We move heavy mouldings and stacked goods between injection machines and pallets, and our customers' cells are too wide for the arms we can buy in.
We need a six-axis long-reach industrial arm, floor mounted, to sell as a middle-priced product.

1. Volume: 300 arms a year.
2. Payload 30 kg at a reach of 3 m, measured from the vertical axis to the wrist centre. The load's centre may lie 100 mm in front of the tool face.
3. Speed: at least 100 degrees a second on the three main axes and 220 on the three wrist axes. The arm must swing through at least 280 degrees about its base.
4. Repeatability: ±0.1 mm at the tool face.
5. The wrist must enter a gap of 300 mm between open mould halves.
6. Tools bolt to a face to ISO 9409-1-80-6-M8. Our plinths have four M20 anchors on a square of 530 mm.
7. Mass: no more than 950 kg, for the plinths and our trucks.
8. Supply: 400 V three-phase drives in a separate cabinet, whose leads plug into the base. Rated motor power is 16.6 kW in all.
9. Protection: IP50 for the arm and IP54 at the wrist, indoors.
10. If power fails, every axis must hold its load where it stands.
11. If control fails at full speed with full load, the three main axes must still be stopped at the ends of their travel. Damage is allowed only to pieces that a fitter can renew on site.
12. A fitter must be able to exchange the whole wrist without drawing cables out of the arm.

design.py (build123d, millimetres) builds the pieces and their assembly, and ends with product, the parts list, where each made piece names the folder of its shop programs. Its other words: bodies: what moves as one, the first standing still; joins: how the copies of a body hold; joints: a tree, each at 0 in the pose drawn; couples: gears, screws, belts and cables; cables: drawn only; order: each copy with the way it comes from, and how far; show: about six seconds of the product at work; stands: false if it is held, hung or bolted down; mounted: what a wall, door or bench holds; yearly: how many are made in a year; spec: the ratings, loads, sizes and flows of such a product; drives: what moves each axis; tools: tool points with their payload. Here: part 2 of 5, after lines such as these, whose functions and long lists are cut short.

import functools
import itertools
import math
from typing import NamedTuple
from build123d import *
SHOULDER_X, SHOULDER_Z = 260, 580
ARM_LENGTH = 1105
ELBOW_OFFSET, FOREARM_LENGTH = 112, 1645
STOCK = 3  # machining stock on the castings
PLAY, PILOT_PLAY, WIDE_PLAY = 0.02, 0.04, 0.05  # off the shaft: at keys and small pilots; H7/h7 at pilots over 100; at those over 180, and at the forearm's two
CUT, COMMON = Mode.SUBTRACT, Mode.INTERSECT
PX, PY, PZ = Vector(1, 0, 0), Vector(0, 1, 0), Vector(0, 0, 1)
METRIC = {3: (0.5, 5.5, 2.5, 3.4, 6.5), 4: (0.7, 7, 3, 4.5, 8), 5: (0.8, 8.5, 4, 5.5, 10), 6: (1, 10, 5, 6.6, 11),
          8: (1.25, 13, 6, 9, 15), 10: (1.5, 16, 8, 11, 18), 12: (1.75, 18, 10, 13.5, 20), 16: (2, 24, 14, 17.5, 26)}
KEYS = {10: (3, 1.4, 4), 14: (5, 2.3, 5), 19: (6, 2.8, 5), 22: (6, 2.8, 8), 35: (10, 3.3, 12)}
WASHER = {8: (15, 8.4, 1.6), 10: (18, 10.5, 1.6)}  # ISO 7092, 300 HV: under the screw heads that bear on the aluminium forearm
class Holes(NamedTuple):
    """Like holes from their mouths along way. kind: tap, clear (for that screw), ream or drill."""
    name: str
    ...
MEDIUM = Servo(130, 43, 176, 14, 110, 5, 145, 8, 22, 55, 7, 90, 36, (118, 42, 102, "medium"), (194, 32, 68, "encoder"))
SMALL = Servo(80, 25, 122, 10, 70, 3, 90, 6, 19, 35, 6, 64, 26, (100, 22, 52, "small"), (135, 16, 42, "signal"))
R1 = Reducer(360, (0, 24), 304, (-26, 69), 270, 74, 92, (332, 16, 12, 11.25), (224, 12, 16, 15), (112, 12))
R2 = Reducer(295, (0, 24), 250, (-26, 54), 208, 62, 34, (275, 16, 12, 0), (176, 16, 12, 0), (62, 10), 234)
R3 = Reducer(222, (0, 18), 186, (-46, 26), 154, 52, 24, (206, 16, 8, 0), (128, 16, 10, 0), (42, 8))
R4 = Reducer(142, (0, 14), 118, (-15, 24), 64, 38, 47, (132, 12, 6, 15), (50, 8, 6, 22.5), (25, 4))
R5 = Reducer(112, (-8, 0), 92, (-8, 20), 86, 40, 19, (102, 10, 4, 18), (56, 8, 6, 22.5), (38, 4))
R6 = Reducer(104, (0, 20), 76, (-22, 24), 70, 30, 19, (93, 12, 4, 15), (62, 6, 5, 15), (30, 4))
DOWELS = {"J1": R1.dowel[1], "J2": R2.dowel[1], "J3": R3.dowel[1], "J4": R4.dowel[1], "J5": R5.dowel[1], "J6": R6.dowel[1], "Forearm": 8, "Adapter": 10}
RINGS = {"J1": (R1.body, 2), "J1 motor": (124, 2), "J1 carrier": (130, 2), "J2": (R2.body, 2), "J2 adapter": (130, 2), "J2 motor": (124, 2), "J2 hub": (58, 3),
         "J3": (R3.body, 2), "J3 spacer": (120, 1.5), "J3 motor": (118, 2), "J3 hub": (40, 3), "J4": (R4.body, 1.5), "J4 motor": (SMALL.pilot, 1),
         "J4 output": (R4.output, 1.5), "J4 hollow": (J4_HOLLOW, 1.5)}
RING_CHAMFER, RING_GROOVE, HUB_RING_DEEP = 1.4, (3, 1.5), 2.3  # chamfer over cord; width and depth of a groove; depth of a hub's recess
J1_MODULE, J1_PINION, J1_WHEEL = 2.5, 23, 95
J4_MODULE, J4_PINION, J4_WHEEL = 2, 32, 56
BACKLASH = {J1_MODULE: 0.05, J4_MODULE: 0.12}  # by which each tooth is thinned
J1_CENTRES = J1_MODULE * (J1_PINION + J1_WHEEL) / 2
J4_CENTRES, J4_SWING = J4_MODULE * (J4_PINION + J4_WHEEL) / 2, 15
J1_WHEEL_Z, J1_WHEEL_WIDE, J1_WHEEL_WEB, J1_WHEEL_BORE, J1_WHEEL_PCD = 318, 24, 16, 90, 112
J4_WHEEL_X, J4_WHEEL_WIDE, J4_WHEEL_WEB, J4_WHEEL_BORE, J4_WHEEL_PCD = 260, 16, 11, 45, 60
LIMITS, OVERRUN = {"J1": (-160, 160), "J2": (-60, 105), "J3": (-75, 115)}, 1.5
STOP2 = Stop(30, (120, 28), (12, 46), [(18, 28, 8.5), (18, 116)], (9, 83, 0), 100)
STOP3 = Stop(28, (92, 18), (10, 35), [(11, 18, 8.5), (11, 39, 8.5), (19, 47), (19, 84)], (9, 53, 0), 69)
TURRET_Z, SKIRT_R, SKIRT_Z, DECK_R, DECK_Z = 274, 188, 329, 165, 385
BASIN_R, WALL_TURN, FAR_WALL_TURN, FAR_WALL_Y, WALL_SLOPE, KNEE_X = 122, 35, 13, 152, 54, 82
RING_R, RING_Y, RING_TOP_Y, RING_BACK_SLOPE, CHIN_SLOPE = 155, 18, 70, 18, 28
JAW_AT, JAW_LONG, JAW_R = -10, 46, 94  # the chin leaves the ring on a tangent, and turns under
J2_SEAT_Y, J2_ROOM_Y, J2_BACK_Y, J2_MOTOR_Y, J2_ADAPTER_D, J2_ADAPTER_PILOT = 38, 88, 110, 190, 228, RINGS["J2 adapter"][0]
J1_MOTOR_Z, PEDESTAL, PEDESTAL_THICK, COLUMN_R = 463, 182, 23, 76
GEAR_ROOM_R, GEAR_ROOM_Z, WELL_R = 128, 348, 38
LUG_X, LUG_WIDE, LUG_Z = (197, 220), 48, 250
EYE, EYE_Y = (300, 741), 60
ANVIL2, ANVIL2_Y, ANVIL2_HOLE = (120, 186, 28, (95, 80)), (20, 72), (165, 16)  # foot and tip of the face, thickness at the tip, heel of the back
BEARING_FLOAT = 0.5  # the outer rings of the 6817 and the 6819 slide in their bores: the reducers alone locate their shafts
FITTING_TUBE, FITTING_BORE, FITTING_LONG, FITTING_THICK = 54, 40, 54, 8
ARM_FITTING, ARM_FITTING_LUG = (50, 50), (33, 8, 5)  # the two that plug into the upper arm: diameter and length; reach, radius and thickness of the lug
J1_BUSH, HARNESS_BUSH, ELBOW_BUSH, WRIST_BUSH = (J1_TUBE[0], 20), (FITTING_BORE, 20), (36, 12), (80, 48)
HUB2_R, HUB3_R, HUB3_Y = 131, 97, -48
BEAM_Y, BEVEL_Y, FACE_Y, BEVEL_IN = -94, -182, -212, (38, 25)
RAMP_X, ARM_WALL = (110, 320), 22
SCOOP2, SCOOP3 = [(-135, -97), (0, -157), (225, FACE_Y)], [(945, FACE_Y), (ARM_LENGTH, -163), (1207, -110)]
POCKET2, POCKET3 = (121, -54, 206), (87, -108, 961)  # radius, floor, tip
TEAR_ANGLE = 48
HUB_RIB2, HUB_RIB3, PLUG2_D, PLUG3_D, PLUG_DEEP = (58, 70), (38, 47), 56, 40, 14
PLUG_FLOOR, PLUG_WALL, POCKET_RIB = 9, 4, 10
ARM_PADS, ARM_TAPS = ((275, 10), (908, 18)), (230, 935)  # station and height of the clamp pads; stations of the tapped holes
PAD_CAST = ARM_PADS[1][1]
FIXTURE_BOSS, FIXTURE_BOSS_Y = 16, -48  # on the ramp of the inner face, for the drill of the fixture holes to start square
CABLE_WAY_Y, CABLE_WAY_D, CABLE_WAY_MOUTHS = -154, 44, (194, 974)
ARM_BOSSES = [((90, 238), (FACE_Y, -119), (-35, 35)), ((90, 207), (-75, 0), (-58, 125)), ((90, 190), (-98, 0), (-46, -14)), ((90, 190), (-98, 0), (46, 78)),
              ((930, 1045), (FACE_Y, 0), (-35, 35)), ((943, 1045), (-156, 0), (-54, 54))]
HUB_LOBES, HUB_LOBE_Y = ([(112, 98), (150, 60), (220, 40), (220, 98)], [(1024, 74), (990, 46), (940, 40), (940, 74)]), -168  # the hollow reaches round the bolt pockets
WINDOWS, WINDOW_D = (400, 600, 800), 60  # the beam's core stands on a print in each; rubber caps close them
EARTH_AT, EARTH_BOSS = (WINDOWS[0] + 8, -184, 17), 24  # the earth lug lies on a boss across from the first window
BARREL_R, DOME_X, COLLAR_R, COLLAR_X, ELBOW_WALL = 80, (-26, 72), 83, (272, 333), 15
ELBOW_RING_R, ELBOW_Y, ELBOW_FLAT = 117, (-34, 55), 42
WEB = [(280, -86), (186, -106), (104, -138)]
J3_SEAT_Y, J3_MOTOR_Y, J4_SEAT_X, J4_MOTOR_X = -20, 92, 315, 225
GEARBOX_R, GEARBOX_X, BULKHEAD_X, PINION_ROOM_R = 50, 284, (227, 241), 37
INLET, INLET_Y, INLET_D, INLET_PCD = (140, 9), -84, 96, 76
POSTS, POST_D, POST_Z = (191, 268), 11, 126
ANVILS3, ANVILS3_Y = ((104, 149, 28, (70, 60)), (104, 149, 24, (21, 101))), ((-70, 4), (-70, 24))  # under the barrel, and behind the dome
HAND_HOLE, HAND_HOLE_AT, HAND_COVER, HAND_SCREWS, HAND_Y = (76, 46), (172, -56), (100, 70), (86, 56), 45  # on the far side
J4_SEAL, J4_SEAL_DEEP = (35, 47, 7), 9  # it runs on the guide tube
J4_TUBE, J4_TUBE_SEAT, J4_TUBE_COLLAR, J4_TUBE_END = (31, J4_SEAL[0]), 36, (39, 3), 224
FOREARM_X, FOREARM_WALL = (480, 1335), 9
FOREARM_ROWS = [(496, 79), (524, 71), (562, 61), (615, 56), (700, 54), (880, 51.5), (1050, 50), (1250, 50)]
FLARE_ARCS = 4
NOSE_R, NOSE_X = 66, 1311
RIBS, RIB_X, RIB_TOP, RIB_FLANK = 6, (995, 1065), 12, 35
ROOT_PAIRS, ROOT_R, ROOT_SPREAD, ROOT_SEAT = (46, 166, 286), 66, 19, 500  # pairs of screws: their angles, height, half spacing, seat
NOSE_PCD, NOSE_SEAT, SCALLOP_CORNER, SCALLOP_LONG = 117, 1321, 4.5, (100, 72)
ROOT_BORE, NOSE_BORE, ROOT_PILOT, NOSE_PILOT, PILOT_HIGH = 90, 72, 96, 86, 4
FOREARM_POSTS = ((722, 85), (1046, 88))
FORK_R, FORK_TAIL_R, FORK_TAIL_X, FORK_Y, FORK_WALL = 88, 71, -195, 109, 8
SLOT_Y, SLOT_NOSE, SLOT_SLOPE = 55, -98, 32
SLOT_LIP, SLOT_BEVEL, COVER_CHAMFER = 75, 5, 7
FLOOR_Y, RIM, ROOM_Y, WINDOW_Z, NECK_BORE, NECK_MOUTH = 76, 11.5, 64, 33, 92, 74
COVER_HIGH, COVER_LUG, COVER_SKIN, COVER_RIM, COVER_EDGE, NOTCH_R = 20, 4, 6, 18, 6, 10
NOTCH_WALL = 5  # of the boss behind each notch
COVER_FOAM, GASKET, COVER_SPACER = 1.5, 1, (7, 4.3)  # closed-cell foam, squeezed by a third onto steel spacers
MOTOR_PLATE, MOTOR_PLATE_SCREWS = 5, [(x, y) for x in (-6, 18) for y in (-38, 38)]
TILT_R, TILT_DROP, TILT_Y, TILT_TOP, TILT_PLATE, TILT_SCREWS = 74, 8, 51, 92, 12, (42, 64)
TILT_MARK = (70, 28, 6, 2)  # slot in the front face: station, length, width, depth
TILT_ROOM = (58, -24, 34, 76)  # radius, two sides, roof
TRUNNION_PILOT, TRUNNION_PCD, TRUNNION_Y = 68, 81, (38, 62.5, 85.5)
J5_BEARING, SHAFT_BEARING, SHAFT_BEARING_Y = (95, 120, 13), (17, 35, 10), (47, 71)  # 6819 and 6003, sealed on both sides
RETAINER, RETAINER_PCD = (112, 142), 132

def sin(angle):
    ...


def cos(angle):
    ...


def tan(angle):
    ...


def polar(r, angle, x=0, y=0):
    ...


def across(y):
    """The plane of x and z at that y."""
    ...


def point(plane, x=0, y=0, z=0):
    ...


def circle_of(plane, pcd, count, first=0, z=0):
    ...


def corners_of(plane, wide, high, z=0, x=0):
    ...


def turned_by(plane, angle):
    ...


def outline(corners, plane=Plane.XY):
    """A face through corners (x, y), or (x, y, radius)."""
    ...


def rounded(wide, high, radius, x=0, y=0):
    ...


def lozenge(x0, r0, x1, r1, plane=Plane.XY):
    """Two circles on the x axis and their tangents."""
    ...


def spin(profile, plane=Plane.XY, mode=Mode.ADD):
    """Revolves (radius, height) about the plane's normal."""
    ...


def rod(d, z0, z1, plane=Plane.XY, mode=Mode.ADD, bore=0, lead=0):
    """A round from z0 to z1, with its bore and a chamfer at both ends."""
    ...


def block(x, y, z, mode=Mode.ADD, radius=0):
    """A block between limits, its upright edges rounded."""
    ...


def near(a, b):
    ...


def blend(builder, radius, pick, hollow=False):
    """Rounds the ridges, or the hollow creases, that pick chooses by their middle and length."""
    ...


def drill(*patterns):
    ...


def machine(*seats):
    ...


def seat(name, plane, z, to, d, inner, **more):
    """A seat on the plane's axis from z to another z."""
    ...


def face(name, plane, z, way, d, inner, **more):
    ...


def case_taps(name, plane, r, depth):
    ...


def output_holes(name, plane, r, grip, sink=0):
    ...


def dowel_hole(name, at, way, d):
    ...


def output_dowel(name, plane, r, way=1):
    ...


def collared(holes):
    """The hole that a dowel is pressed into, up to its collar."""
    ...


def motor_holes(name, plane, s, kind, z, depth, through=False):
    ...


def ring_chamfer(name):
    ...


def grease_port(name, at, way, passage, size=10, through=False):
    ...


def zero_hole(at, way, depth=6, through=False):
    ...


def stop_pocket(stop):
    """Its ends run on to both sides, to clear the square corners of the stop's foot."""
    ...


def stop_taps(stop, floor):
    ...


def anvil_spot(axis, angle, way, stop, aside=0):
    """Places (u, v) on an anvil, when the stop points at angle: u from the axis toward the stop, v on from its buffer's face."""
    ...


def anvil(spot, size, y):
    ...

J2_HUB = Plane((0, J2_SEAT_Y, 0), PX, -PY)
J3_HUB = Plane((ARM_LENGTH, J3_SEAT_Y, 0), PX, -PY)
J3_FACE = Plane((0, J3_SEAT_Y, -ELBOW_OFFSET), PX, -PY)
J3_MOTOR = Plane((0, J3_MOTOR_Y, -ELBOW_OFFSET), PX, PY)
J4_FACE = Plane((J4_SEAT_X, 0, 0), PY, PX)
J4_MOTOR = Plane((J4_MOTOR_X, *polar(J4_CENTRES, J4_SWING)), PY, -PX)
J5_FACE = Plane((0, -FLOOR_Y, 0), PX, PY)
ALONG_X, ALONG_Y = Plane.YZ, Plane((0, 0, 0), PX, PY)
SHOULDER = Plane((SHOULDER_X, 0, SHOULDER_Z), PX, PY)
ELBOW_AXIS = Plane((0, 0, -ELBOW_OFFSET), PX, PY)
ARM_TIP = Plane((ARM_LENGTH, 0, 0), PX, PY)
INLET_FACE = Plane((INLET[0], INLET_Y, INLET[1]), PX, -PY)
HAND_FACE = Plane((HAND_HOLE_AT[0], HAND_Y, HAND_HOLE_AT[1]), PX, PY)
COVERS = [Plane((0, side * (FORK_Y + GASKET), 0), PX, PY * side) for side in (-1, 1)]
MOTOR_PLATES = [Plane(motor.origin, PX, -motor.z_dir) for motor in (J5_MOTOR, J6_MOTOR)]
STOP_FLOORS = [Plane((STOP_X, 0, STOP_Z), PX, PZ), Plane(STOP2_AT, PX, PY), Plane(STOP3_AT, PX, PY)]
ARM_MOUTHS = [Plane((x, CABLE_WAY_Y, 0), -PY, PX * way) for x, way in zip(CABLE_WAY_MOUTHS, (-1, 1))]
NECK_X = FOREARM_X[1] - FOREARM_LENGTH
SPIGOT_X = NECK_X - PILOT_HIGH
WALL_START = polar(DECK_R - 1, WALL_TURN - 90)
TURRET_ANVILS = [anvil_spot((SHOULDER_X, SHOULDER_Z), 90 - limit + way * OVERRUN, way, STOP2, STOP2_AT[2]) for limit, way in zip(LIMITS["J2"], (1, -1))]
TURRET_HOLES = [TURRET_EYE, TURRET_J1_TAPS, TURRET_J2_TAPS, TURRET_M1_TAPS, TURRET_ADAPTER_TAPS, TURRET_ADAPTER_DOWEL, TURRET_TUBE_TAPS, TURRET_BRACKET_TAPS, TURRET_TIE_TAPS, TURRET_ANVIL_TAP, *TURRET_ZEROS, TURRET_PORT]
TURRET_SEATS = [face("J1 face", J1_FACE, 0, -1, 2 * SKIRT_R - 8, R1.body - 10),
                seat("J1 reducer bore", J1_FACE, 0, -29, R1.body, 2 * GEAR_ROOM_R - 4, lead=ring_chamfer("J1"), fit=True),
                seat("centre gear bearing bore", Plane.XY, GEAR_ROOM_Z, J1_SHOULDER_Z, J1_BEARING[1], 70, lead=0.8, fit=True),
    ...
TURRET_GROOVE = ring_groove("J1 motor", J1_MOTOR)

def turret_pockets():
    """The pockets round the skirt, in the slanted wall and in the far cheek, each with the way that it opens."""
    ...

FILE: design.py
@functools.cache
def turret_skin():
    centre = (SHOULDER_X, SHOULDER_Z)
    jaw, crest = polar(RING_R, JAW_AT, *centre), polar(RING_R, 150, *centre)
    bend = polar(JAW_LONG, JAW_AT - 90, *jaw)
    chin = polar(JAW_R, CHIN_SLOPE - 90, *polar(-JAW_R, JAW_AT, *bend))
    top, reach, far = SHOULDER_Z + RING_R, SHOULDER_X + RING_R + 10, polar(DECK_R - 1, 90 - FAR_WALL_TURN)
    with BuildPart() as housing:
        # Seen from the side: the ring of J2 on a chin and a crest
        with BuildSketch(across(DECK_R + 5)):
            with BuildLine():
                Polyline(crest, (crest[0] - (crest[1] - 350) / tan(60), 350), (0, 330), (chin[0] - (chin[1] - 310) / tan(CHIN_SLOPE), 310), chin)
                RadiusArc(chin, bend, -JAW_R)
                Line(bend, jaw)
                ThreePointArc(jaw, (SHOULDER_X + RING_R, SHOULDER_Z), crest)
            make_face()
        extrude(amount=2 * DECK_R + 10)
        # Seen from above: the wall leaves the deck on a tangent
        with BuildSketch(Plane.XY.offset(300)):
            with BuildLine():
                Polyline(WALL_START, (WALL_START[0] + (RING_Y - WALL_START[1]) / tan(WALL_TURN), RING_Y), (reach, RING_Y), (reach, FAR_WALL_Y), (far[0] + (far[1] - FAR_WALL_Y) / tan(FAR_WALL_TURN), FAR_WALL_Y), far)
                ThreePointArc(far, (1 - DECK_R, 0), WALL_START)
            make_face()
        extrude(amount=top, mode=COMMON)
        extrude(outline([(RING_TOP_Y - 10 * tan(RING_BACK_SLOPE), top + 10), (RING_TOP_Y + 400 * tan(RING_BACK_SLOPE), top - 400), (250, top + 10)], Plane.YZ), 500, both=True, mode=CUT)
        on_chin = lambda at: near(at.Z, chin[1] + (at.X - chin[0]) * tan(CHIN_SLOPE))
        blend(housing, 8, lambda at, long: near(at.Y, RING_TOP_Y + (top - at.Z) * tan(RING_BACK_SLOPE)) and at.Y < FAR_WALL_Y - 1 or at.Y > FAR_WALL_Y - 1 and at.X > BASIN_R and at.Z < SHOULDER_Z - 105)
        blend(housing, 6, lambda at, long: on_chin(at) and at.Y < RING_Y - 1 and at.X > SKIRT_R and long > 100)
        # The near wall falls away, clear of the upper arm over its whole swing and overrun
        clear = RING_R + 2
        back, front = polar(clear, 238, *centre), polar(clear, 256, *centre)
        with BuildSketch(across(RING_Y)):
            with BuildLine():
                knee = (KNEE_X, DECK_Z + KNEE_X * tan(WALL_SLOPE) + 2)
                Polyline(back, knee, (-20, DECK_Z - 20 * tan(WALL_SLOPE) + 2), (-100, 350), (-100, top + 10), (reach + 10, top + 10), (reach + 10, front[1] - 50), front)
                RadiusArc(front, back, clear)
            make_face()
        extrude(amount=200, mode=CUT)
        with BuildPart(mode=CUT):
            rod(2 * BASIN_R, DECK_Z - 10, top)
            rod(2 * RING_R + 1, RING_Y - 1, 200, SHOULDER, CUT)
    with BuildPart() as turret:
        spin([(0, TURRET_Z - STOCK), (SKIRT_R - 7, TURRET_Z - STOCK), (SKIRT_R - 7, TURRET_Z), (SKIRT_R, TURRET_Z, 2), (SKIRT_R, SKIRT_Z, 10), (DECK_R, DECK_Z), (0, DECK_Z)])
        add(housing.part)
        spin([(0, 70), (J2_ADAPTER_D / 2, 70), (J2_ADAPTER_D / 2, J2_BACK_Y + STOCK), (0, J2_BACK_Y + STOCK)], SHOULDER)
        rod(J2_ADAPTER_D + 8, J2_BACK_Y + STOCK, 200, SHOULDER, CUT)
        # Pedestal of the J1 motor
        spin([(0, 300), (COLUMN_R, 300, 12), (COLUMN_R, J1_MOTOR_Z - 5), (0, J1_MOTOR_Z - 5)], Plane((-J1_CENTRES, 0, 0)))
        inner = PEDESTAL / 2 - J1_CENTRES
        block((inner - PEDESTAL, inner), (-PEDESTAL / 2, PEDESTAL / 2), (J1_MOTOR_Z - PEDESTAL_THICK, J1_MOTOR_Z + STOCK), radius=12)
        block((inner - 60, inner), (-60, 60), (DECK_Z - 5, J1_MOTOR_Z - 5), radius=8)
        # J1 stop lug and lifting eye
        lug = [(LUG_X[0], LUG_Z), (LUG_X[1], LUG_Z, 4), (LUG_X[1], 350, 30), (LUG_X[1] + 34, 395), (160, 395), (160, TURRET_Z + 3), (LUG_X[0], TURRET_Z + 3)]
        extrude(outline(lug, Plane.XZ), LUG_WIDE / 2, both=True)
        extrude(lozenge(-30, 24, 0, 13, Plane((EYE[0], EYE_Y, EYE[1]), (cos(76), 0, sin(76)), -PY)), 14, PY)
        blend(turret, 5, lambda at, long: at.Y < -30 and at.Z > DECK_Z + 1 and 0 < at.X < BASIN_R - 5 and long > 90)
        blend(turret, 2, lambda at, long: near(at.Y, RING_Y) and long > 400)
        blend(turret, 3, lambda at, long: near(abs(at.Y), LUG_WIDE / 2) and at.Z < DECK_Z - 5 and at.X > LUG_X[1] - 4)
        blend(turret, 8, lambda at, long: near(at.Z, J1_MOTOR_Z - PEDESTAL_THICK) and long > 200, hollow=True)
        for spot in TURRET_ANVILS:
            anvil(spot, ANVIL2, ANVIL2_Y)
        add([cutter for cutter, _ in turret_pockets()], mode=CUT)
    return turret.part


@functools.cache
def turret_room():
    """The gear room of J1 with its pinion well, and the room of the J2 reducer."""
    with BuildPart() as gears:
        spin([(0, TURRET_Z - STOCK - 1), (R1.body / 2 - STOCK, TURRET_Z - STOCK - 1), (R1.body / 2 - STOCK, TURRET_Z + 26), (GEAR_ROOM_R, TURRET_Z + 26),
              (GEAR_ROOM_R, GEAR_ROOM_Z, 4), (37, GEAR_ROOM_Z), (37, DECK_Z + 1), (0, DECK_Z + 1)])
        rod(2 * WELL_R, 312, J1_MOTOR_Z + STOCK + 1, Plane((-J1_CENTRES, 0, 0)))
    with BuildPart() as shoulder:
        spin([(0, RING_Y - 1), (R2.flange / 2 - 2, RING_Y - 1), (R2.flange / 2 - 2, J2_SEAT_Y - STOCK), (R2.body / 2 - STOCK, J2_SEAT_Y - STOCK), (R2.body / 2 - STOCK, J2_SEAT_Y + 25),
              (88, J2_SEAT_Y + 25), (88, J2_ROOM_Y, 5), (J2_ADAPTER_PILOT / 2 - STOCK, J2_ROOM_Y), (J2_ADAPTER_PILOT / 2 - STOCK, J2_BACK_Y + STOCK + 1), (0, J2_BACK_Y + STOCK + 1)], SHOULDER)
    return gears.part, shoulder.part


def make_turret():
    with BuildPart() as turret:
        add(turret_skin())
        add(turret_room(), mode=CUT)
        block((-J1_CENTRES - 100, -J1_CENTRES + 100), (-100, 100), (J1_MOTOR_Z, J1_MOTOR_Z + 10), CUT)
        machine(*TURRET_SEATS, TURRET_GROOVE)
        drill(*TURRET_HOLES)
    return turret.part


# ================================================================ upper arm
ARM_J2_BOLTS = output_holes("J2 output bolts", J2_HUB, R2, J2_SEAT_Y - R2.output_z - POCKET2[1])
ARM_J3_BOLTS = output_holes("J3 output bolts", J3_HUB, R3, J3_SEAT_Y - R3.output_z - POCKET3[1])
ARM_DOWELS = [collared(output_dowel("J2 dowel", J2_HUB, R2)), collared(output_dowel("J3 dowel", J3_HUB, R3))]
ARM_CLAMP_TAPS = [Holes("dress clamp", [Vector(x, FACE_Y - high, z) for z in (-half, half)], PY, "tap", 8, 14)
                  for x, high, half in [(*pad, 38) for pad in ARM_PADS] + [(x, 0, 41) for x in ARM_TAPS]]
ARM_FIXTURE_HOLES = [Holes("fixture holes", [p + PY * 14 for p in taps.spots], PY, "drill", 6.75, y - FACE_Y - 14, True) for taps, y in zip(ARM_CLAMP_TAPS[2:], (FIXTURE_BOSS_Y, BEAM_Y))]
ARM_EARTH = Holes("earth screw", [Vector(EARTH_AT)], -PY, "tap", 6, 14)
ARM_STOPS = list(zip((STOP2, STOP3), STOP_FLOORS[1:]))
ARM_STOP_TAPS = [stop_taps(stop, floor) for stop, floor in ARM_STOPS]
ARM_WAYS = [Holes("bore of the conduit fitting", [point(mouth, z=run)], -mouth.z_dir, "drill", ARM_FITTING[0], run + ARM_FITTING[1] + 2, True) for mouth, run in zip(ARM_MOUTHS, (76, 46))]
ARM_FITTING_TAPS = [Holes("conduit fitting", [point(mouth, ARM_FITTING_LUG[0], 0, -ARM_FITTING_LUG[2])], -mouth.z_dir, "tap", 6, 14) for mouth in ARM_MOUTHS]
ARM_ZEROS = [zero_hole((0, POCKET2[1] + 16, 1 - HUB2_R), PZ), zero_hole((ARM_LENGTH, BEAM_Y + 8, HUB3_R - 1), -PZ)]
ARM_HOLES = [ARM_EARTH, *ARM_FIXTURE_HOLES, ARM_J2_BOLTS, ARM_J3_BOLTS, *ARM_DOWELS, *ARM_CLAMP_TAPS, *ARM_STOP_TAPS, *ARM_WAYS, *ARM_FITTING_TAPS, *ARM_ZEROS]
PLUG2_Y, PLUG3_Y = POCKET2[1] + 8, POCKET3[1] + 6
ARM_SEATS = [seat("J2 carrier seat", J2_HUB, R2.output_z - 5, R2.output_z, R2.output, 44, lead=0.8, fit=True),
             seat("J3 carrier seat", J3_HUB, R3.output_z - 5, R3.output_z, R3.output, 28, lead=0.8, fit=True),
             face("face under the J2 bolts", ALONG_Y, POCKET2[1], 1, R2.output_ring[0] + 24, R2.output_ring[0] - 24, island=True),
             face("face under the J3 bolts", ARM_TIP, POCKET3[1], 1, R3.output_ring[0] + 21, R3.output_ring[0] - 21, island=True),
             face("J2 plug face", ALONG_Y, PLUG2_Y, 1, PLUG2_D + 12, 44),
             face("J3 plug face", ARM_TIP, PLUG3_Y, 1, PLUG3_D + 12, 28),
             seat("J2 plug bore", ALONG_Y, PLUG2_Y, PLUG2_Y + PLUG_DEEP + 2, PLUG2_D, 44, lead=0.5, fit=True),
             seat("J3 plug bore", ARM_TIP, PLUG3_Y, PLUG3_Y + PLUG_DEEP + 2, PLUG3_D, 28, lead=0.5, fit=True)]
ARM_RING_SEATS = [seat("O-ring recess", hub, r.output_z, r.output_z + HUB_RING_DEEP, RINGS[name][0] + 2 * RINGS[name][1], plug - 12, over=0.5)
                  for name, hub, r, plug in (("J2 hub", J2_HUB, R2, PLUG2_D), ("J3 hub", J3_HUB, R3, PLUG3_D))]


@functools.cache
def arm_skin():
    def rim(y, less, less3=None):
        return lozenge(0, HUB2_R - less, ARM_LENGTH, HUB3_R - (less3 or less), across(y))

    with BuildPart() as arm:
        loft([rim(2, 1.8), rim(BEAM_Y - 4.5, 0), rim(BEVEL_Y, 1.7), rim(FACE_Y - 1, *BEVEL_IN)], ruled=True)
        with BuildSketch(Plane.XY):
            with BuildLine():
                ThreePointArc(*SCOOP2)
                Line(SCOOP2[2], SCOOP3[0])
                ThreePointArc(*SCOOP3)
                Polyline(SCOOP3[2], (SCOOP3[2][0], BEAM_Y), (RAMP_X[1], BEAM_Y), (RAMP_X[0], 0), (SCOOP2[0][0], 0), SCOOP2[0])
            make_face()
        extrude(amount=HUB2_R + 5, both=True, mode=COMMON)
        blend(arm, 80, lambda at, long: near(at.Z, 0) and near(at.X, RAMP_X[0]))
        blend(arm, 80, lambda at, long: near(at.Z, 0) and near(at.X, RAMP_X[1]), hollow=True)
        blend(arm, 200, lambda at, long: near(at.Z, 0) and near(at.Y, FACE_Y))
        blend(arm, 6, lambda at, long: at.Y < BEAM_Y - 2)
        blend(arm, 4, lambda at, long: at.Y > BEAM_Y - 0.1)
        spin([(0, BEAM_Y - 6), (HUB3_R - 1, BEAM_Y - 6), (HUB3_R - 2, HUB3_Y, 2), (0, HUB3_Y)], ARM_TIP)
        for p in ARM_FIXTURE_HOLES[0].spots:
            spin([(0, -14), (FIXTURE_BOSS / 2 + 2, -14), (FIXTURE_BOSS / 2, 0, 1), (0, 0)], Plane((p.X, FIXTURE_BOSS_Y, p.Z), PX, PY))
        # Both clamp pads are cast to one height, for the casting to lie on
        with BuildSketch(across(FACE_Y - PAD_CAST)):
            with Locations(*[(x, 0) for x, _ in ARM_PADS]):
                SlotCenterToCenter(76, 24, rotation=90)
        extrude(amount=PAD_CAST + 4, dir=PY, taper=-8)
        blend(arm, 3, lambda at, long: at.Y < FACE_Y - 5)
        blend(arm, 4, lambda at, long: near(at.Y, FACE_Y), hollow=True)
    return arm.part


def hub_pocket(x, pocket, way, rib, plug_y, bore):
    """The bolt pocket of a hub, drawn out toward the beam to a tear drop that runs down to its floor, with a rib along it."""
    radius, floor, tip = pocket
    out, cast = FACE_Y - 1, floor - STOCK

    def tear_drop(y, r, long):
        spot = lambda u, v: (x + way * u, y, v)
        (u0, v0), (u1, v1) = polar(r, TEAR_ANGLE), (long - 9, 14)
        waist = (long - r) / 24
        edges = [Edge.make_three_point_arc(spot(u0, side * v0), spot((u0 + u1) / 2 - waist, side * ((v0 + v1) / 2 - waist)), spot(u1, side * v1)) for side in (-1, 1)]
        return Face(Wire([*edges, Edge.make_three_point_arc(spot(u1, v1), spot(long, 0), spot(u1, -v1)), Edge.make_line(spot(u0, v0), spot(u0, -v0))]))

    with BuildPart() as cup:
        loft([tear_drop(out, radius, abs(tip - x)), tear_drop(cast - 8, radius - 6, radius + 2)], ruled=True)
        extrude(outline([(tip + way * 4, out), (tip + way * 10, out), (tip + way * 10, cast), (x + way * (radius - 18), cast)]), POCKET_RIB / 2, both=True, mode=CUT)
        spin([(0, out), (radius + 1.5, out), (radius - 2, cast, 5), (rib[1] + 2, cast), (rib[1], cast - 8, 3), (rib[0], cast - 8, 3), (rib[0] - 4, plug_y - STOCK, 3),
              (bore / 2, plug_y - STOCK), (bore / 2, 0), (0, 0)], Plane((x, 0, 0), PX, PY))
    return cup.part


@functools.cache
def arm_room():
    """The hollow of the beam with its windows, open to both bolt pockets, and the recesses of the reducers."""
    inner, outer = BEAM_Y - ARM_WALL, FACE_Y + ARM_WALL - 2
    with BuildPart() as room:
        side = [(POCKET2[0] + 22, -42, 8), (RAMP_X[1] - 8, inner), (ARM_LENGTH - POCKET3[0] - 28, inner, 5), (POCKET3[2] - 10, outer, 10), (POCKET2[2] + 12, outer, 10)]
        extrude(outline(side), HUB2_R, both=True)
        loft([Plane.YZ.offset(x) * outline([(-20, -half), (-20, half), (outer + 18, half, 8), (outer - 2, half - 24), (outer - 2, 24 - half), (outer + 18, -half, 8)])
              for x, half in ((0, HUB2_R - ARM_WALL), (ARM_LENGTH, HUB3_R - ARM_WALL))], ruled=True, mode=COMMON)
        with BuildPart():
            for lobe, side in itertools.product(HUB_LOBES, (-1, 1)):
                extrude(outline([(x, side * z, 6) for x, z in lobe], across(HUB_LOBE_Y)), -HUB_LOBE_Y, PY)
            extrude(outline([(RAMP_X[0], -28), (RAMP_X[1] - 18, inner - 1), (ARM_LENGTH, inner - 1), (ARM_LENGTH, FACE_Y), (RAMP_X[0], FACE_Y)]), HUB2_R, both=True, mode=COMMON)
        # The bosses, the seats of the fittings' lugs, and the boss of the earth lug
        for x, y, z in ARM_BOSSES:
            extrude(outline([(x[i], z[j], 14) for i, j in ((0, 0), (1, 0), (1, 1), (0, 1))], across(y[0])), y[1] - y[0], PY, mode=CUT)
        for mouth in ARM_MOUTHS:
            extrude(lozenge(0, CABLE_WAY_D / 2 - 6, ARM_FITTING_LUG[0], ARM_FITTING_LUG[1] + 2, mouth.offset(-ARM_FITTING_LUG[2])), 45, mouth.z_dir)
        spin([(0, -12), (EARTH_BOSS / 2 + 3, -12), (EARTH_BOSS / 2, 0, 2), (0, 0)], Plane(EARTH_AT, PX, PY), CUT)
        rod(CABLE_WAY_D, 90, ARM_LENGTH - 70, Plane((0, CABLE_WAY_Y, 0), PY, PX))
        for x in WINDOWS:
            rod(WINDOW_D, inner - 5, BEAM_Y + 1, Plane((x, 0, 0), PX, PY))
        add(hub_pocket(0, POCKET2, 1, HUB_RIB2, PLUG2_Y, PLUG2_D - 8))
        add(hub_pocket(ARM_LENGTH, POCKET3, -1, HUB_RIB3, PLUG3_Y, PLUG3_D - 8))
        for hub, r, clear in ((J2_HUB, R2, R2.nose / 2), (J3_HUB, R3, R3.output / 2)):
            floor = r.output_z - 5
            spin([(0, 20), (clear + 4, 20), (clear + 3, floor), (r.output / 2 - 4, floor), (r.output / 2 - 4, r.output_z - STOCK), (0, r.output_z - STOCK)], hub)
    return room.part


def make_upper_arm():
    with BuildPart() as arm:
        add(arm_skin())
        add(arm_room(), mode=CUT)
        block((0, ARM_LENGTH / 2), (FACE_Y - PAD_CAST - 1, FACE_Y - ARM_PADS[0][1]), (-HUB2_R, HUB2_R), CUT)
        for stop, floor in ARM_STOPS:
            extrude(floor * stop_pocket(stop), 2 * stop.foot[1], PY, mode=CUT)
        machine(*ARM_SEATS, *ARM_RING_SEATS)
        drill(*ARM_HOLES)
    return arm.part


# ================================================================ elbow
ELBOW_J3_TAPS = case_taps("J3 case screws", J3_FACE, R3, 18)
ELBOW_J4_TAPS = case_taps("J4 case screws", J4_FACE, R4, 13)
ELBOW_M3_TAPS = motor_holes("J3 motor screws", J3_MOTOR, MEDIUM, "tap", ELBOW_Y[1] - J3_MOTOR_Y, 16)
ELBOW_M4_TAPS = motor_holes("J4 motor screws", J4_MOTOR, SMALL, "tap", 0, 8)
ELBOW_INLET_TAPS = Holes("conduit fitting", circle_of(INLET_FACE, INLET_PCD, 4, 0), PY, "tap", 5, 10)
ELBOW_COVER_TAPS = Holes("hand hole cover", corners_of(HAND_FACE, *HAND_SCREWS), -PY, "tap", 5, 10)
ELBOW_PORT = grease_port("J4 grease inlet", (246, *polar(BARREL_R, 187)), (0, *polar(-1, 187)), 24)
# The stop on the upper arm meets one anvil at each end of J3's swing
ELBOW_ANVILS = [anvil_spot((0, -ELBOW_OFFSET), 270 - limit + way * OVERRUN, way, STOP3) for limit, way in zip(LIMITS["J3"], (1, -1))]
ELBOW_ZERO = zero_hole((-ELBOW_RING_R, 10, -ELBOW_OFFSET), PX)
ELBOW_HOLES = [ELBOW_J3_TAPS, ELBOW_J4_TAPS, ELBOW_M3_TAPS, ELBOW_M4_TAPS, ELBOW_INLET_TAPS, ELBOW_COVER_TAPS, ELBOW_PORT, ELBOW_ZERO]
J3_SPACER_D, J3_BORE_DEEP = RINGS["J3 spacer"][0], 2 - R3.body_z[0]
ELBOW_SEATS = [seat("J3 flange recess", ELBOW_AXIS, ELBOW_Y[0], J3_SEAT_Y, R3.flange + 2, R3.body - 10, over=0.5),
               seat("J3 reducer bore", J3_FACE, 0, -J3_BORE_DEEP, R3.body, J3_SPACER_D - 10, lead=ring_chamfer("J3"), fit=True),
               face("fitting face", INLET_FACE, 0, -1, INLET_D + 10, FITTING_BORE - 4),
               face("J3 spacer face", ELBOW_AXIS, ELBOW_Y[1], -1, 190, J3_SPACER_D - 10),
               seat("J3 spacer pilot", ELBOW_AXIS, ELBOW_Y[1], J3_SEAT_Y + J3_BORE_DEEP - 1, J3_SPACER_D, J3_SPACER_D - 10, lead=ring_chamfer("J3 spacer"), fit=True),
               face("collar face", ALONG_X, COLLAR_X[1], -1, 2 * COLLAR_R + 6, R4.flange - 8),
               seat("J4 flange recess", ALONG_X, COLLAR_X[1], J4_SEAT_X, R4.flange + 2, R4.body - 10),
               seat("J4 reducer bore", ALONG_X, J4_SEAT_X, J4_SEAT_X - 17, R4.body, R4.body - 10, lead=ring_chamfer("J4"), fit=True),
               seat("lip seal bore", ALONG_X, BULKHEAD_X[1], BULKHEAD_X[1] - J4_SEAL_DEEP, J4_SEAL[1], J4_TUBE[1], lead=0.5, fit=True),
               seat("J4 motor pilot", J4_MOTOR, 0, -11, SMALL.pilot, SMALL.pilot - 10, lead=ring_chamfer("J4 motor"), fit=True, over=0.5)]


def barrel(less, end):
    """The dome and barrel of the elbow, less a wall."""
    with BuildSketch() as side:
        with BuildLine():
            EllipticalCenterArc((DOME_X[1], 0), DOME_X[1] - DOME_X[0] - less, BARREL_R - less, start_angle=90, arc_size=90)
            Polyline((DOME_X[0] + less, 0), (end, 0), (end, BARREL_R - less), (DOME_X[1], BARREL_R - less))
        make_face()
    revolve(side.sketch, Axis.X)

@functools.cache
def elbow_skin():
    front, far = ELBOW_Y
    with BuildPart() as web:
        # The web leaves the barrel in a hollow sweep on the near side
        sweep_r, r = 70, BARREL_R - 0.5
        low = -math.sqrt((r + sweep_r) ** 2 - (sweep_r - front - 1) ** 2)
        touch = Vector(front + 1 - sweep_r, low) * (r / (r + sweep_r))
        with BuildSketch(Plane.YZ):
            with BuildLine():
                RadiusArc(touch, (front + 1, low), sweep_r)
                Polyline((front + 1, low), (front + 1, -160), (ELBOW_FLAT + 5, -160), (ELBOW_FLAT + 5, 0), (0, 0), touch)
            make_face()
        extrude(amount=WEB[0][0] + 5)
        with BuildSketch(Plane.XZ):
            with BuildLine():
                ThreePointArc(*WEB)
                Polyline(WEB[2], (DOME_X[1], WEB[2][1]), (DOME_X[1], 0), (WEB[0][0] - 12, 0), (WEB[0][0] - 12, -70), WEB[0])
            make_face()
        extrude(amount=100, both=True, mode=COMMON)
        blend(web, 4, lambda at, long: at.Z < -BARREL_R and at.X > WEB[2][0] + 5 and at.Y < 0 and long > 60)
    with BuildPart() as elbow:
        barrel(0, COLLAR_X[0] + 5)
        add(web.part)
        block((-40, J4_MOTOR_X + STOCK), (ELBOW_FLAT, 100), (-170, 100), CUT)
        spin([(0, COLLAR_X[0]), (COLLAR_R, COLLAR_X[0], 2.5), (COLLAR_R, COLLAR_X[1] + STOCK), (0, COLLAR_X[1] + STOCK)], ALONG_X)
        spin([(0, front), (ELBOW_RING_R - 1, front, 2), (ELBOW_RING_R, 0), (ELBOW_RING_R - 0.5, 32, 20), (92, far - 3), (91, far + STOCK), (0, far + STOCK)], ELBOW_AXIS)
        # Gear box of J4, on the far side
        side = Plane((J4_MOTOR_X + STOCK, 0, 0), (0, *polar(1, J4_SWING)), PX)
        extrude(lozenge(0, BARREL_R - 4, J4_CENTRES, GEARBOX_R, side), GEARBOX_X - J4_MOTOR_X - STOCK, PX)
        spin([(0, -40), (INLET_D / 2 + 5, -40), (INLET_D / 2 + 1, STOCK), (0, STOCK)], INLET_FACE)
        for x in POSTS:
            spin([(0, BARREL_R - 6), (POST_D / 2 + 1, BARREL_R - 6), (POST_D / 2, POST_Z, 2), (0, POST_Z)], Plane((x, 0, 0)))
        spin([(0, BARREL_R - 6), (15, BARREL_R - 6), (13, 95, 4), (0, 95)], Plane((294, 0, 0)))
        # Clear of the upper arm's hub
        rod(R3.flange + 4, -100, front, ELBOW_AXIS, CUT)
        blend(elbow, 8, lambda at, long: at.Y < -BARREL_R / 2 and abs(at.Z - INLET[1]) < 60 and at.X < J4_MOTOR_X - 25, hollow=True)
        blend(elbow, 3, lambda at, long: at.Z < -BARREL_R - 5 and ELBOW_RING_R + 16 < at.X < J4_MOTOR_X - 10 and at.Y > 0)
        blend(elbow, 8, lambda at, long: near(at.Y, ELBOW_FLAT) and at.Z > 0)
        blend(elbow, 4, lambda at, long: near(at.X, GEARBOX_X))
        # The anvils of J3
        with BuildPart():
            for spot, size, y in zip(ELBOW_ANVILS, ANVILS3, ANVILS3_Y):
                anvil(spot, size, y)
            rod(R3.flange + 4, -100, front, ELBOW_AXIS, CUT)
        extrude(J4_MOTOR.offset(STOCK) * rounded(SMALL.frame, SMALL.frame, 8), 24, PX)
        extrude(HAND_FACE.offset(STOCK) * rounded(*HAND_COVER, 8), HAND_Y - ELBOW_FLAT + 2 * STOCK, -PY)
    return elbow.part


@functools.cache
def elbow_room():
    """Cable room with its hand hole and gear room on the J4 axis, and the room of the J3 reducer."""
    with BuildPart() as cables:
        barrel(ELBOW_WALL, BULKHEAD_X[0])
        block((-40, 300), (ELBOW_FLAT - ELBOW_WALL, 100), (-100, 100), CUT)
        rod(2 * ELBOW_RING_R + 16, -100, 100, ELBOW_AXIS, CUT)
        rod(FITTING_BORE + 2, -50, STOCK + 1, INLET_FACE)
        extrude(HAND_FACE.offset(STOCK + 1) * rounded(*HAND_HOLE, 14), HAND_Y + 16, -PY)
        bore = R4.body / 2
        hole = J4_SEAL[1] / 2 - STOCK
        spin([(0, BULKHEAD_X[0] - 1), (hole, BULKHEAD_X[0] - 1), (hole, BULKHEAD_X[1]), (bore + 3, BULKHEAD_X[1], 3), (bore + 3, J4_SEAT_X - 30), (bore + 1, J4_SEAT_X - 16), (bore - STOCK, J4_SEAT_X - 16),
              (bore - STOCK, J4_SEAT_X + STOCK), (R4.flange / 2 - 2, J4_SEAT_X + STOCK), (R4.flange / 2 - 2, COLLAR_X[1] + STOCK + 1), (0, COLLAR_X[1] + STOCK + 1)], ALONG_X)
        spin([(0, STOCK + 1), (SMALL.pilot / 2 - STOCK, STOCK + 1), (SMALL.pilot / 2 - STOCK, -10), (PINION_ROOM_R, -10), (PINION_ROOM_R, -47, 3), (0, -47)], J4_MOTOR)
    with BuildPart() as reducer:
        floor, hole = J3_SEAT_Y + J3_BORE_DEEP - STOCK, J3_SPACER_D / 2 - STOCK
        spin([(0, ELBOW_Y[0] - 1), (R3.flange / 2 - 2, ELBOW_Y[0] - 1), (R3.flange / 2 - 2, J3_SEAT_Y - STOCK), (R3.body / 2 - STOCK, J3_SEAT_Y - STOCK), (R3.body / 2 - STOCK, floor, 3),
              (hole, floor), (hole, ELBOW_Y[1] + STOCK + 1), (0, ELBOW_Y[1] + STOCK + 1)], ELBOW_AXIS)
    return cables.part, reducer.part


def make_elbow():
    with BuildPart() as elbow:
        add(elbow_skin())
        add(elbow_room(), mode=CUT)
        extrude(J4_MOTOR * rounded(SMALL.frame + 2, SMALL.frame + 2, 1), 2 * STOCK, -PX, mode=CUT)
        extrude(HAND_FACE * rounded(HAND_COVER[0] + 2, HAND_COVER[1] + 2, 1), 2 * STOCK, PY, mode=CUT)
        machine(*ELBOW_SEATS)
        drill(*ELBOW_HOLES)
    return elbow.part


# ================================================================ forearm
def radial(angle, x=0):
    """A plane on the forearm's axis whose normal points out at that angle."""
    return Plane((x, 0, 0), PX, (0, *polar(1, angle)))


def root_spots(x):
    return [point(radial(angle, x), 0, side * ROOT_SPREAD, ROOT_R) for angle in ROOT_PAIRS for side in (-1, 1)]


NOSE_ANGLES = [30 + 60 * k for k in range(6)]
FOREARM_ROOT_HOLES = Holes("root screws", root_spots(ROOT_SEAT), -PX, "clear", 10, ROOT_SEAT - FOREARM_X[0], True)
FOREARM_NOSE_HOLES = Holes("wrist screws", circle_of(ALONG_X, NOSE_PCD, 6, 30, NOSE_SEAT), PX, "clear", 8, FOREARM_X[1] - NOSE_SEAT, True)
ROOT_DOWEL, NOSE_DOWEL = polar(68, 120), polar(56, 0)
FOREARM_DOWELS = [collared(dowel_hole("root dowel", (FOREARM_X[0], *ROOT_DOWEL), PX, DOWELS["Forearm"])), collared(dowel_hole("wrist dowel", (FOREARM_X[1], *NOSE_DOWEL), -PX, DOWELS["Forearm"]))]
FOREARM_SEATS = [seat(f"{end} pilot", ALONG_X, x, x + way * (PILOT_HIGH + 1), d, bore - 4, lead=0.8, fit=True, over=0.5)
                 for end, x, way, d, bore in zip(("root", "wrist"), FOREARM_X, (1, -1), (ROOT_PILOT, NOSE_PILOT), (ROOT_BORE, NOSE_BORE))]
# The wrist bush lies between the floor of this seat and the spigot of the fork
WRIST_BUSH_X = FOREARM_X[1] - PILOT_HIGH - WRIST_BUSH[1]
FOREARM_BUSH_SEAT = seat("seat of the wrist bush", ALONG_X, FOREARM_X[1] - PILOT_HIGH - 1, WRIST_BUSH_X, WRIST_BUSH[0], NOSE_BORE - 4, lead=1.5, over=0.5)
FOREARM_HOLES = [FOREARM_ROOT_HOLES, FOREARM_NOSE_HOLES, *FOREARM_DOWELS]
# The screws' scallops have flat floors: angle, seat, the way they run, offset, floor, width
SCALLOPS = [(angle, x, way, offset, height - WASHER[m][0] / 2 - 0.5, WASHER[m][0] + 2 * SCALLOP_CORNER)
            for angles, x, way, offsets, height, m in ((ROOT_PAIRS, ROOT_SEAT, 1, (-ROOT_SPREAD, ROOT_SPREAD), ROOT_R, 10), (NOSE_ANGLES, NOSE_SEAT, -1, (0,), NOSE_PCD / 2, 8))
            for angle in angles for offset in offsets]


@functools.cache
def forearm_skin():
    start, end = FOREARM_X[0] - STOCK, FOREARM_X[1] + STOCK
    with BuildPart() as forearm:
        with BuildSketch():
            with BuildLine():
                # The tube flares to its root in tangent arcs
                heading = -(Polyline(*FOREARM_ROWS[FLARE_ARCS:]) % 0)
                for ends in itertools.pairwise(FOREARM_ROWS[FLARE_ARCS::-1]):
                    heading = TangentArc(*ends, tangent=heading) % 1
                Polyline(FOREARM_ROWS[-1], (NOSE_X, NOSE_R), (end, NOSE_R), (end, 0), (start, 0), (start, FOREARM_ROWS[0][1]), FOREARM_ROWS[0])
            make_face()
        revolve(axis=Axis.X)
        with BuildPart():
            foot = RIB_TOP / 2 + 22 * tan(RIB_FLANK)
            for k in range(RIBS):
                rib = [(NOSE_R - 23, -foot), (NOSE_R - 1, -RIB_TOP / 2, 4), (NOSE_R - 1, RIB_TOP / 2, 4), (NOSE_R - 23, foot)]
                extrude(outline(rib, turned_by(ALONG_X.offset(RIB_X[0] - 20), 360 * k / RIBS)), NOSE_X - RIB_X[0] + 24, PX)
            spin([(0, RIB_X[0] - 20), (45, RIB_X[0] - 20), (NOSE_R + 1, RIB_X[1], 150), (NOSE_R + 1, end), (0, end)], ALONG_X, COMMON)
        for x, z in FOREARM_POSTS:
            spin([(0, 44), (9, 44), (6.5, z, 2), (0, z)], Plane((x, 0, 0)))
    return forearm.part


@functools.cache
def forearm_room():
    rows = [(min(r - FOREARM_WALL - 1, ROOT_BORE / 2), x) for x, r in FOREARM_ROWS[1:]]
    with BuildPart() as room:
        start, end = FOREARM_X[0] - STOCK - 1, FOREARM_X[1] + STOCK + 1
        spin([(0, start), (rows[0][0], start), *rows, (NOSE_BORE / 2, WRIST_BUSH_X - 10), (NOSE_BORE / 2, end), (0, end)], ALONG_X)
    return room.part


def scallop(angle, x, way, offset, floor, wide):
    long = SCALLOP_LONG[way < 0]
    corners = [(way * u, offset + v * wide / 2, SCALLOP_CORNER) for u, v in ((0, -1), (long, -1), (long, 1), (0, 1))]
    return outline(corners, radial(angle, x).offset(floor))


def make_forearm():
    with BuildPart() as forearm:
        add(forearm_skin())
        add(forearm_room(), mode=CUT)
        block(FOREARM_X, (-100, 100), (-100, 100), COMMON)
        for row in SCALLOPS:
            extrude(scallop(*row), 30, radial(row[0]).z_dir, mode=CUT)
        machine(*FOREARM_SEATS, FOREARM_BUSH_SEAT)
        drill(*FOREARM_HOLES)
    return forearm.part


# ================================================================ wrist
def fork_rim(less, plane=Plane.XY):
    return lozenge(FORK_TAIL_X, FORK_TAIL_R - less, 0, FORK_R - less, plane)


FORK_FLARE = 90 + math.degrees(math.asin((FORK_R - FORK_TAIL_R) / -FORK_TAIL_X))
COVER_SCREWS = [polar(FORK_R - COVER_EDGE, a) for a in (-FORK_FLARE + 6, 0, FORK_FLARE - 6)] + [polar(FORK_TAIL_R - COVER_EDGE, a, FORK_TAIL_X) for a in (FORK_FLARE, 180, -FORK_FLARE)]
FORK_COVER_TAPS = [Holes("cover screws", [point(cover, x, y, -GASKET) for x, y in COVER_SCREWS], -cover.z_dir, "tap", 4, 11) for cover in COVERS]
FORK_PLATE_TAPS = [Holes("motor plate screws", [point(plate, x, y) for x, y in MOTOR_PLATE_SCREWS], -plate.z_dir, "tap", 4, FLOOR_Y - ROOM_Y, True) for plate in MOTOR_PLATES]
FORK_J5_TAPS = case_taps("J5 case screws", J5_FACE, R5, 11)
FORK_RETAINER_TAPS = Holes("bearing retainer", circle_of(ALONG_Y, RETAINER_PCD, 4, 45, FLOOR_Y), -PY, "tap", 4, 11)
FORK_NECK_TAPS = Holes("forearm screws", circle_of(ALONG_X, NOSE_PCD, 6, 30, NECK_X), PX, "tap", 8, 21)
FORK_DOWEL = dowel_hole("forearm dowel", (NECK_X, *NOSE_DOWEL), PX, DOWELS["Forearm"])
FORK_ZERO = zero_hole((0, SLOT_Y + 7, FORK_R), -PZ)
FORK_HOLES = [*FORK_COVER_TAPS, *FORK_PLATE_TAPS, FORK_J5_TAPS, FORK_RETAINER_TAPS, FORK_NECK_TAPS, FORK_DOWEL, FORK_ZERO]
FORK_SEATS = [seat("J5 reducer bore", ALONG_Y, -FLOOR_Y, 1 - SLOT_Y, R5.body, R5.body - 10, lead=0.8, fit=True),
              seat("support bearing bore", ALONG_Y, FLOOR_Y, TRUNNION_Y[1] - BEARING_FLOAT, J5_BEARING[1], 108, lead=0.5, fit=True)]


def slot_outline(back, plane):
    """The gap between the cheeks; its floor is a wedge that lets the tilt housing swing."""
    nose = SLOT_NOSE - back / cos(SLOT_SLOPE)
    return outline([(nose, 0, 20), (nose - 100 * tan(SLOT_SLOPE), 100), (100, 100), (100, -100), (nose - 100 * tan(SLOT_SLOPE), -100)], plane)


@functools.cache
def fork_skin():
    with BuildPart() as fork:
        extrude(fork_rim(0, Plane.XZ), FORK_Y + STOCK, both=True)
        spin([(0, SPIGOT_X - STOCK), (NOSE_R, SPIGOT_X - STOCK), (NOSE_R, NECK_X + 28), (NOSE_R - 3, FORK_TAIL_X - 55), (NOSE_R - 3, FORK_TAIL_X), (0, FORK_TAIL_X)], ALONG_X)
        blend(fork, 6, lambda at, long: True, hollow=True)
    return fork.part


@functools.cache
def fork_room():
    """The slot, the motor room with its windows, the belt pockets and the way through the neck."""
    with BuildPart() as room:
        extrude(fork_rim(FORK_WALL, Plane.XZ), FLOOR_Y + STOCK + 1, both=True)
        extrude(slot_outline(6, Plane.XZ), FORK_Y, both=True, mode=CUT)
        for y in ((ROOM_Y, FORK_Y), (-FORK_Y, -ROOM_Y)):
            for z in ((WINDOW_Z, FORK_R), (-FORK_R, -WINDOW_Z)):
                block((NECK_X, 0), y, z, CUT)
        mouth = SPIGOT_X - STOCK - 1
        spin([(0, mouth), (NECK_MOUTH / 2, mouth), (NECK_MOUTH / 2, NECK_X + 10), (NECK_BORE / 2, NECK_X + 26), (NECK_BORE / 2, FORK_TAIL_X), (0, FORK_TAIL_X)], ALONG_X)
        extrude(slot_outline(0, Plane.XZ), SLOT_Y, both=True)
        for side in (-1, 1):
            lip = SLOT_NOSE - SLOT_LIP * tan(SLOT_SLOPE)
            bevel = [(lip + SLOT_BEVEL * tan(SLOT_SLOPE) + 0.5, SLOT_LIP - SLOT_BEVEL), (lip - 3 * SLOT_BEVEL, SLOT_LIP + SLOT_BEVEL / 2), (lip, SLOT_LIP + 2 * SLOT_BEVEL)]
            extrude(outline([(x, side * z) for x, z in bevel], Plane.XZ), SLOT_Y, both=True)
        for side, bore in ((-1, R5.body - 2 * STOCK), (1, J5_BEARING[1] - 8)):
            extrude(fork_rim(RIM + STOCK, across(side * (FLOOR_Y + STOCK))), FORK_Y - FLOOR_Y + 1, PY * side)
            rod(bore, 0, side * FORK_Y, ALONG_Y)
    return room.part


def make_wrist_fork():
    with BuildPart() as fork:
        add(fork_skin())
        add(fork_room(), mode=CUT)
        block((SPIGOT_X, 100), (-FORK_Y, FORK_Y), (-100, 100), COMMON)
        pilot = (NOSE_PILOT - WIDE_PLAY) / 2
        spin([(pilot - 0.6, SPIGOT_X), (pilot, SPIGOT_X + 0.6), (pilot, NECK_X), (FORK_R, NECK_X), (FORK_R, SPIGOT_X)], ALONG_X, CUT)
        for side in (-1, 1):
            extrude(fork_rim(RIM, across(side * FLOOR_Y)), FORK_Y, PY * side, mode=CUT)
        machine(*FORK_SEATS)
        drill(*FORK_HOLES)
    return fork.part


COVER_HOLES = Holes("cover screws", [Vector(x, y, COVER_LUG) for x, y in COVER_SCREWS], -PZ, "clear", 4, COVER_LUG, True)


@functools.cache
def cover_skin():
    with BuildPart() as cover:
        extrude(fork_rim(0), COVER_HIGH, PZ, taper=3)
        chamfer(cover.edges().group_by(Axis.Z)[-1], COVER_CHAMFER)
        extrude(fork_rim(0), 2, -PZ, taper=3)
    return cover.part


@functools.cache
def cover_room():
    with BuildPart() as room:
        extrude(fork_rim(COVER_RIM - 2, Plane.XY.offset(-3)), COVER_HIGH - COVER_SKIN + 3, PZ, taper=6)
        fillet(room.edges().group_by(Axis.Z)[-1], 4)
        for x, y in COVER_SCREWS:
            boss, roof = NOTCH_R + NOTCH_WALL, COVER_HIGH - COVER_SKIN
            spin([(0, -4), (boss, -4), (boss + 1.5, roof - 2.5), (boss + 4, roof + 0.5), (0, roof + 0.5)], Plane((x, y, 0)), CUT)
    return room.part


def make_wrist_cover():
    with BuildPart() as cover:
        add(cover_skin())
        add(cover_room(), mode=CUT)
        split(bisect_by=Plane.XY)
        with BuildSketch(Plane.XY.offset(COVER_LUG)):
            with Locations(*COVER_SCREWS):
                Circle(NOTCH_R)
        extrude(amount=COVER_HIGH, mode=CUT)
        drill(COVER_HOLES)
    return cover.part


TILT_J5_BOLTS = output_holes("J5 output screws", J5_FACE, R5, TILT_ROOM[1] + FLOOR_Y - R5.output_z)
TILT_DOWEL = collared(output_dowel("J5 dowel", J5_FACE, R5))
TILT_TRUNNION_TAPS = Holes("trunnion screws", circle_of(ALONG_Y, TRUNNION_PCD, 6, 30, TILT_Y), -PY, "tap", 5, TILT_Y - TILT_ROOM[2], True)
TILT_PLATE_TAPS = Holes("plate screws", corners_of(ALONG_X, 2 * TILT_SCREWS[0], 2 * TILT_SCREWS[1], TILT_TOP), -PX, "tap", 6, 15)
# The mitre pair runs in a bath of fluid grease, and its mesh is seen through the filler. Both reducers are sealed units. The bath of 410 cm3 fills half of the room,
# so that the teeth dip in every pose; 40 K of warming puts 0.17 bar on the lip seal of the cross shaft, which bears 0.2 at this speed
TILT_PORTS = [grease_port("filler", (16, 6, TILT_R - 0.5), -PZ, TILT_R - TILT_ROOM[0], 16, True), grease_port("drain", (-TILT_R - TILT_DROP, 0, 0), PX, TILT_R - TILT_ROOM[0] + 1, through=True)]
TILT_ZERO = zero_hole((0, TILT_Y - 8, TILT_R - 0.8), -PZ)
TILT_HOLES = [TILT_J5_BOLTS, TILT_DOWEL, TILT_TRUNNION_TAPS, TILT_PLATE_TAPS, *TILT_PORTS, TILT_ZERO]
TILT_SEATS = [seat("J5 output seat", ALONG_Y, -TILT_Y, R5.output_z - FLOOR_Y, R5.output, 30, lead=0.8, fit=True),
              seat("trunnion pilot", ALONG_Y, TILT_Y, TILT_ROOM[2] - 1, TRUNNION_PILOT, TRUNNION_PILOT - 10, lead=0.8, fit=True),
              face("face under the J5 screws", ALONG_Y, TILT_ROOM[1], -1, TRUNNION_PILOT - 1, 30),
              seat("J6 reducer pilot", ALONG_X, TILT_TOP, TILT_ROOM[3] - 1, R6.body, R6.body - 10, lead=0.8, fit=True)]


def tilt_outline(r, top, plane):
    with BuildSketch(plane) as side:
        with Locations((-TILT_DROP, 0)):
            Circle(r)
            Rectangle(top + TILT_DROP, 2 * r, align=(Align.MIN, Align.CENTER))
    return side.sketch


@functools.cache
def tilt_skin():
    with BuildPart() as housing:
        extrude(tilt_outline(TILT_R, TILT_TOP + STOCK, Plane.XZ), TILT_Y + STOCK, both=True, taper=1)
    return housing.part


@functools.cache
def tilt_room():
    radius, front, far, roof = TILT_ROOM
    with BuildPart() as room:
        extrude(tilt_outline(radius, roof, across(far)), far - front - STOCK, -PY)
        fillet(room.edges(), 5)
        out = TILT_Y + STOCK + 1
        spin([(0, -out), (R5.output / 2 - STOCK, -out), (R5.output / 2 - STOCK, R5.output_z - FLOOR_Y - STOCK), (17, R5.output_z - FLOOR_Y - STOCK), (17, 0),
              (TRUNNION_PILOT / 2 - STOCK, 0), (TRUNNION_PILOT / 2 - STOCK, out), (0, out)], ALONG_Y)
        rod(R6.body - 2 * STOCK, roof - 12, TILT_TOP + STOCK + 1, ALONG_X)
        rod(R6.body + 2, roof - 12, roof, ALONG_X)
    return room.part


def make_tilt_housing():
    with BuildPart() as housing:
        add(tilt_skin())
        add(tilt_room(), mode=CUT)
        block((-100, TILT_TOP), (-TILT_Y, TILT_Y), (-100, 100), COMMON)
        with BuildSketch(Plane.XY.offset(-TILT_R)):
            with Locations((TILT_MARK[0], 0)):
                SlotCenterToCenter(TILT_MARK[1], TILT_MARK[2], rotation=90)
        extrude(amount=TILT_MARK[3], mode=CUT)
        machine(*TILT_SEATS)
        drill(*TILT_HOLES)
    return housing.part


# ================================================================ turned pieces
def keyway(shaft, z0, z1):
    wide, deep, _ = KEYS[shaft]
    block((0, shaft / 2 + deep), (-wide / 2, wide / 2), (z0, z1), CUT)


def tooth_flank(module, teeth, backlash, steps=4):
    """Radius and half angle of an involute tooth, from root to tip."""
    pitch = module * teeth / 2
    base, root, tip = pitch * cos(20), pitch - 1.25 * module, pitch + module
    involute = lambda r: math.degrees(math.sqrt((r / base) ** 2 - 1) - math.acos(base / r))
    half = 90 / teeth - math.degrees(backlash / 2 / pitch) + involute(pitch)
    start = max(base, root)
    flank = [(r, half - involute(r)) for r in (start + (tip - start) * k / steps for k in range(steps + 1))]
    return flank if root >= base else [(root, half), *flank]


def gear_outline(module, teeth, z):
    """Involute teeth, the first of them on +x."""
    # The flanks of the J1 pair are ground after hardening; those of J4 stay as hobbed, with backlash for the quench
    flank, edges, step = tooth_flank(module, teeth, BACKLASH[module]), [], 360 / teeth
    (root, foot), (tip, land) = flank[0], flank[-1]
    for a in (k * step for k in range(teeth)):
        edges += [Edge.make_spline([polar(r, a - h) for r, h in flank]), Edge.make_three_point_arc(polar(tip, a - land), polar(tip, a), polar(tip, a + land)),
                  Edge.make_spline([polar(r, a + h) for r, h in flank[::-1]]), Edge.make_three_point_arc(polar(root, a + foot), polar(root, a + step / 2), polar(root, a + step - foot))]
    return Plane.XY.offset(z) * Face(Wire(edges))


def lead_in(d, z, way, size=0.5):
    """The chamfer at the mouth of a bore at z, which runs on toward way."""
    spin([(0, z), (d / 2 + size, z), (d / 2, z + way * size), (0, z + way * size)], mode=CUT)


J1_WHEEL_HOLES = Holes("screws", circle_of(Plane.XY, J1_WHEEL_PCD, 6, 0, J1_WHEEL_WEB), -PZ, "clear", 8, J1_WHEEL_WEB, True)
J4_WHEEL_HOLES = Holes("screws", circle_of(Plane.XY, J4_WHEEL_PCD, 6, 0, J4_WHEEL_WEB), -PZ, "clear", 5, J4_WHEEL_WEB, True)


def wheel_recess(holes):
    return 2 * holes.spots[0].X + METRIC[holes.size][4] + 2


def wheel(module, teeth, wide, bore, holes):
    with BuildPart() as gear:
        extrude(gear_outline(module, teeth, 0), wide, PZ)
        rod(bore, 0, wide, mode=CUT)
        lead_in(bore, 0, 1)
        rod(wheel_recess(holes), holes.depth, wide, mode=CUT)
        drill(holes)
    return gear.part


def make_j1_centre_gear():
    return wheel(J1_MODULE, J1_WHEEL, J1_WHEEL_WIDE, J1_WHEEL_BORE, J1_WHEEL_HOLES)


def make_j4_gear():
    return wheel(J4_MODULE, J4_WHEEL, J4_WHEEL_WIDE, J4_WHEEL_BORE, J4_WHEEL_HOLES)
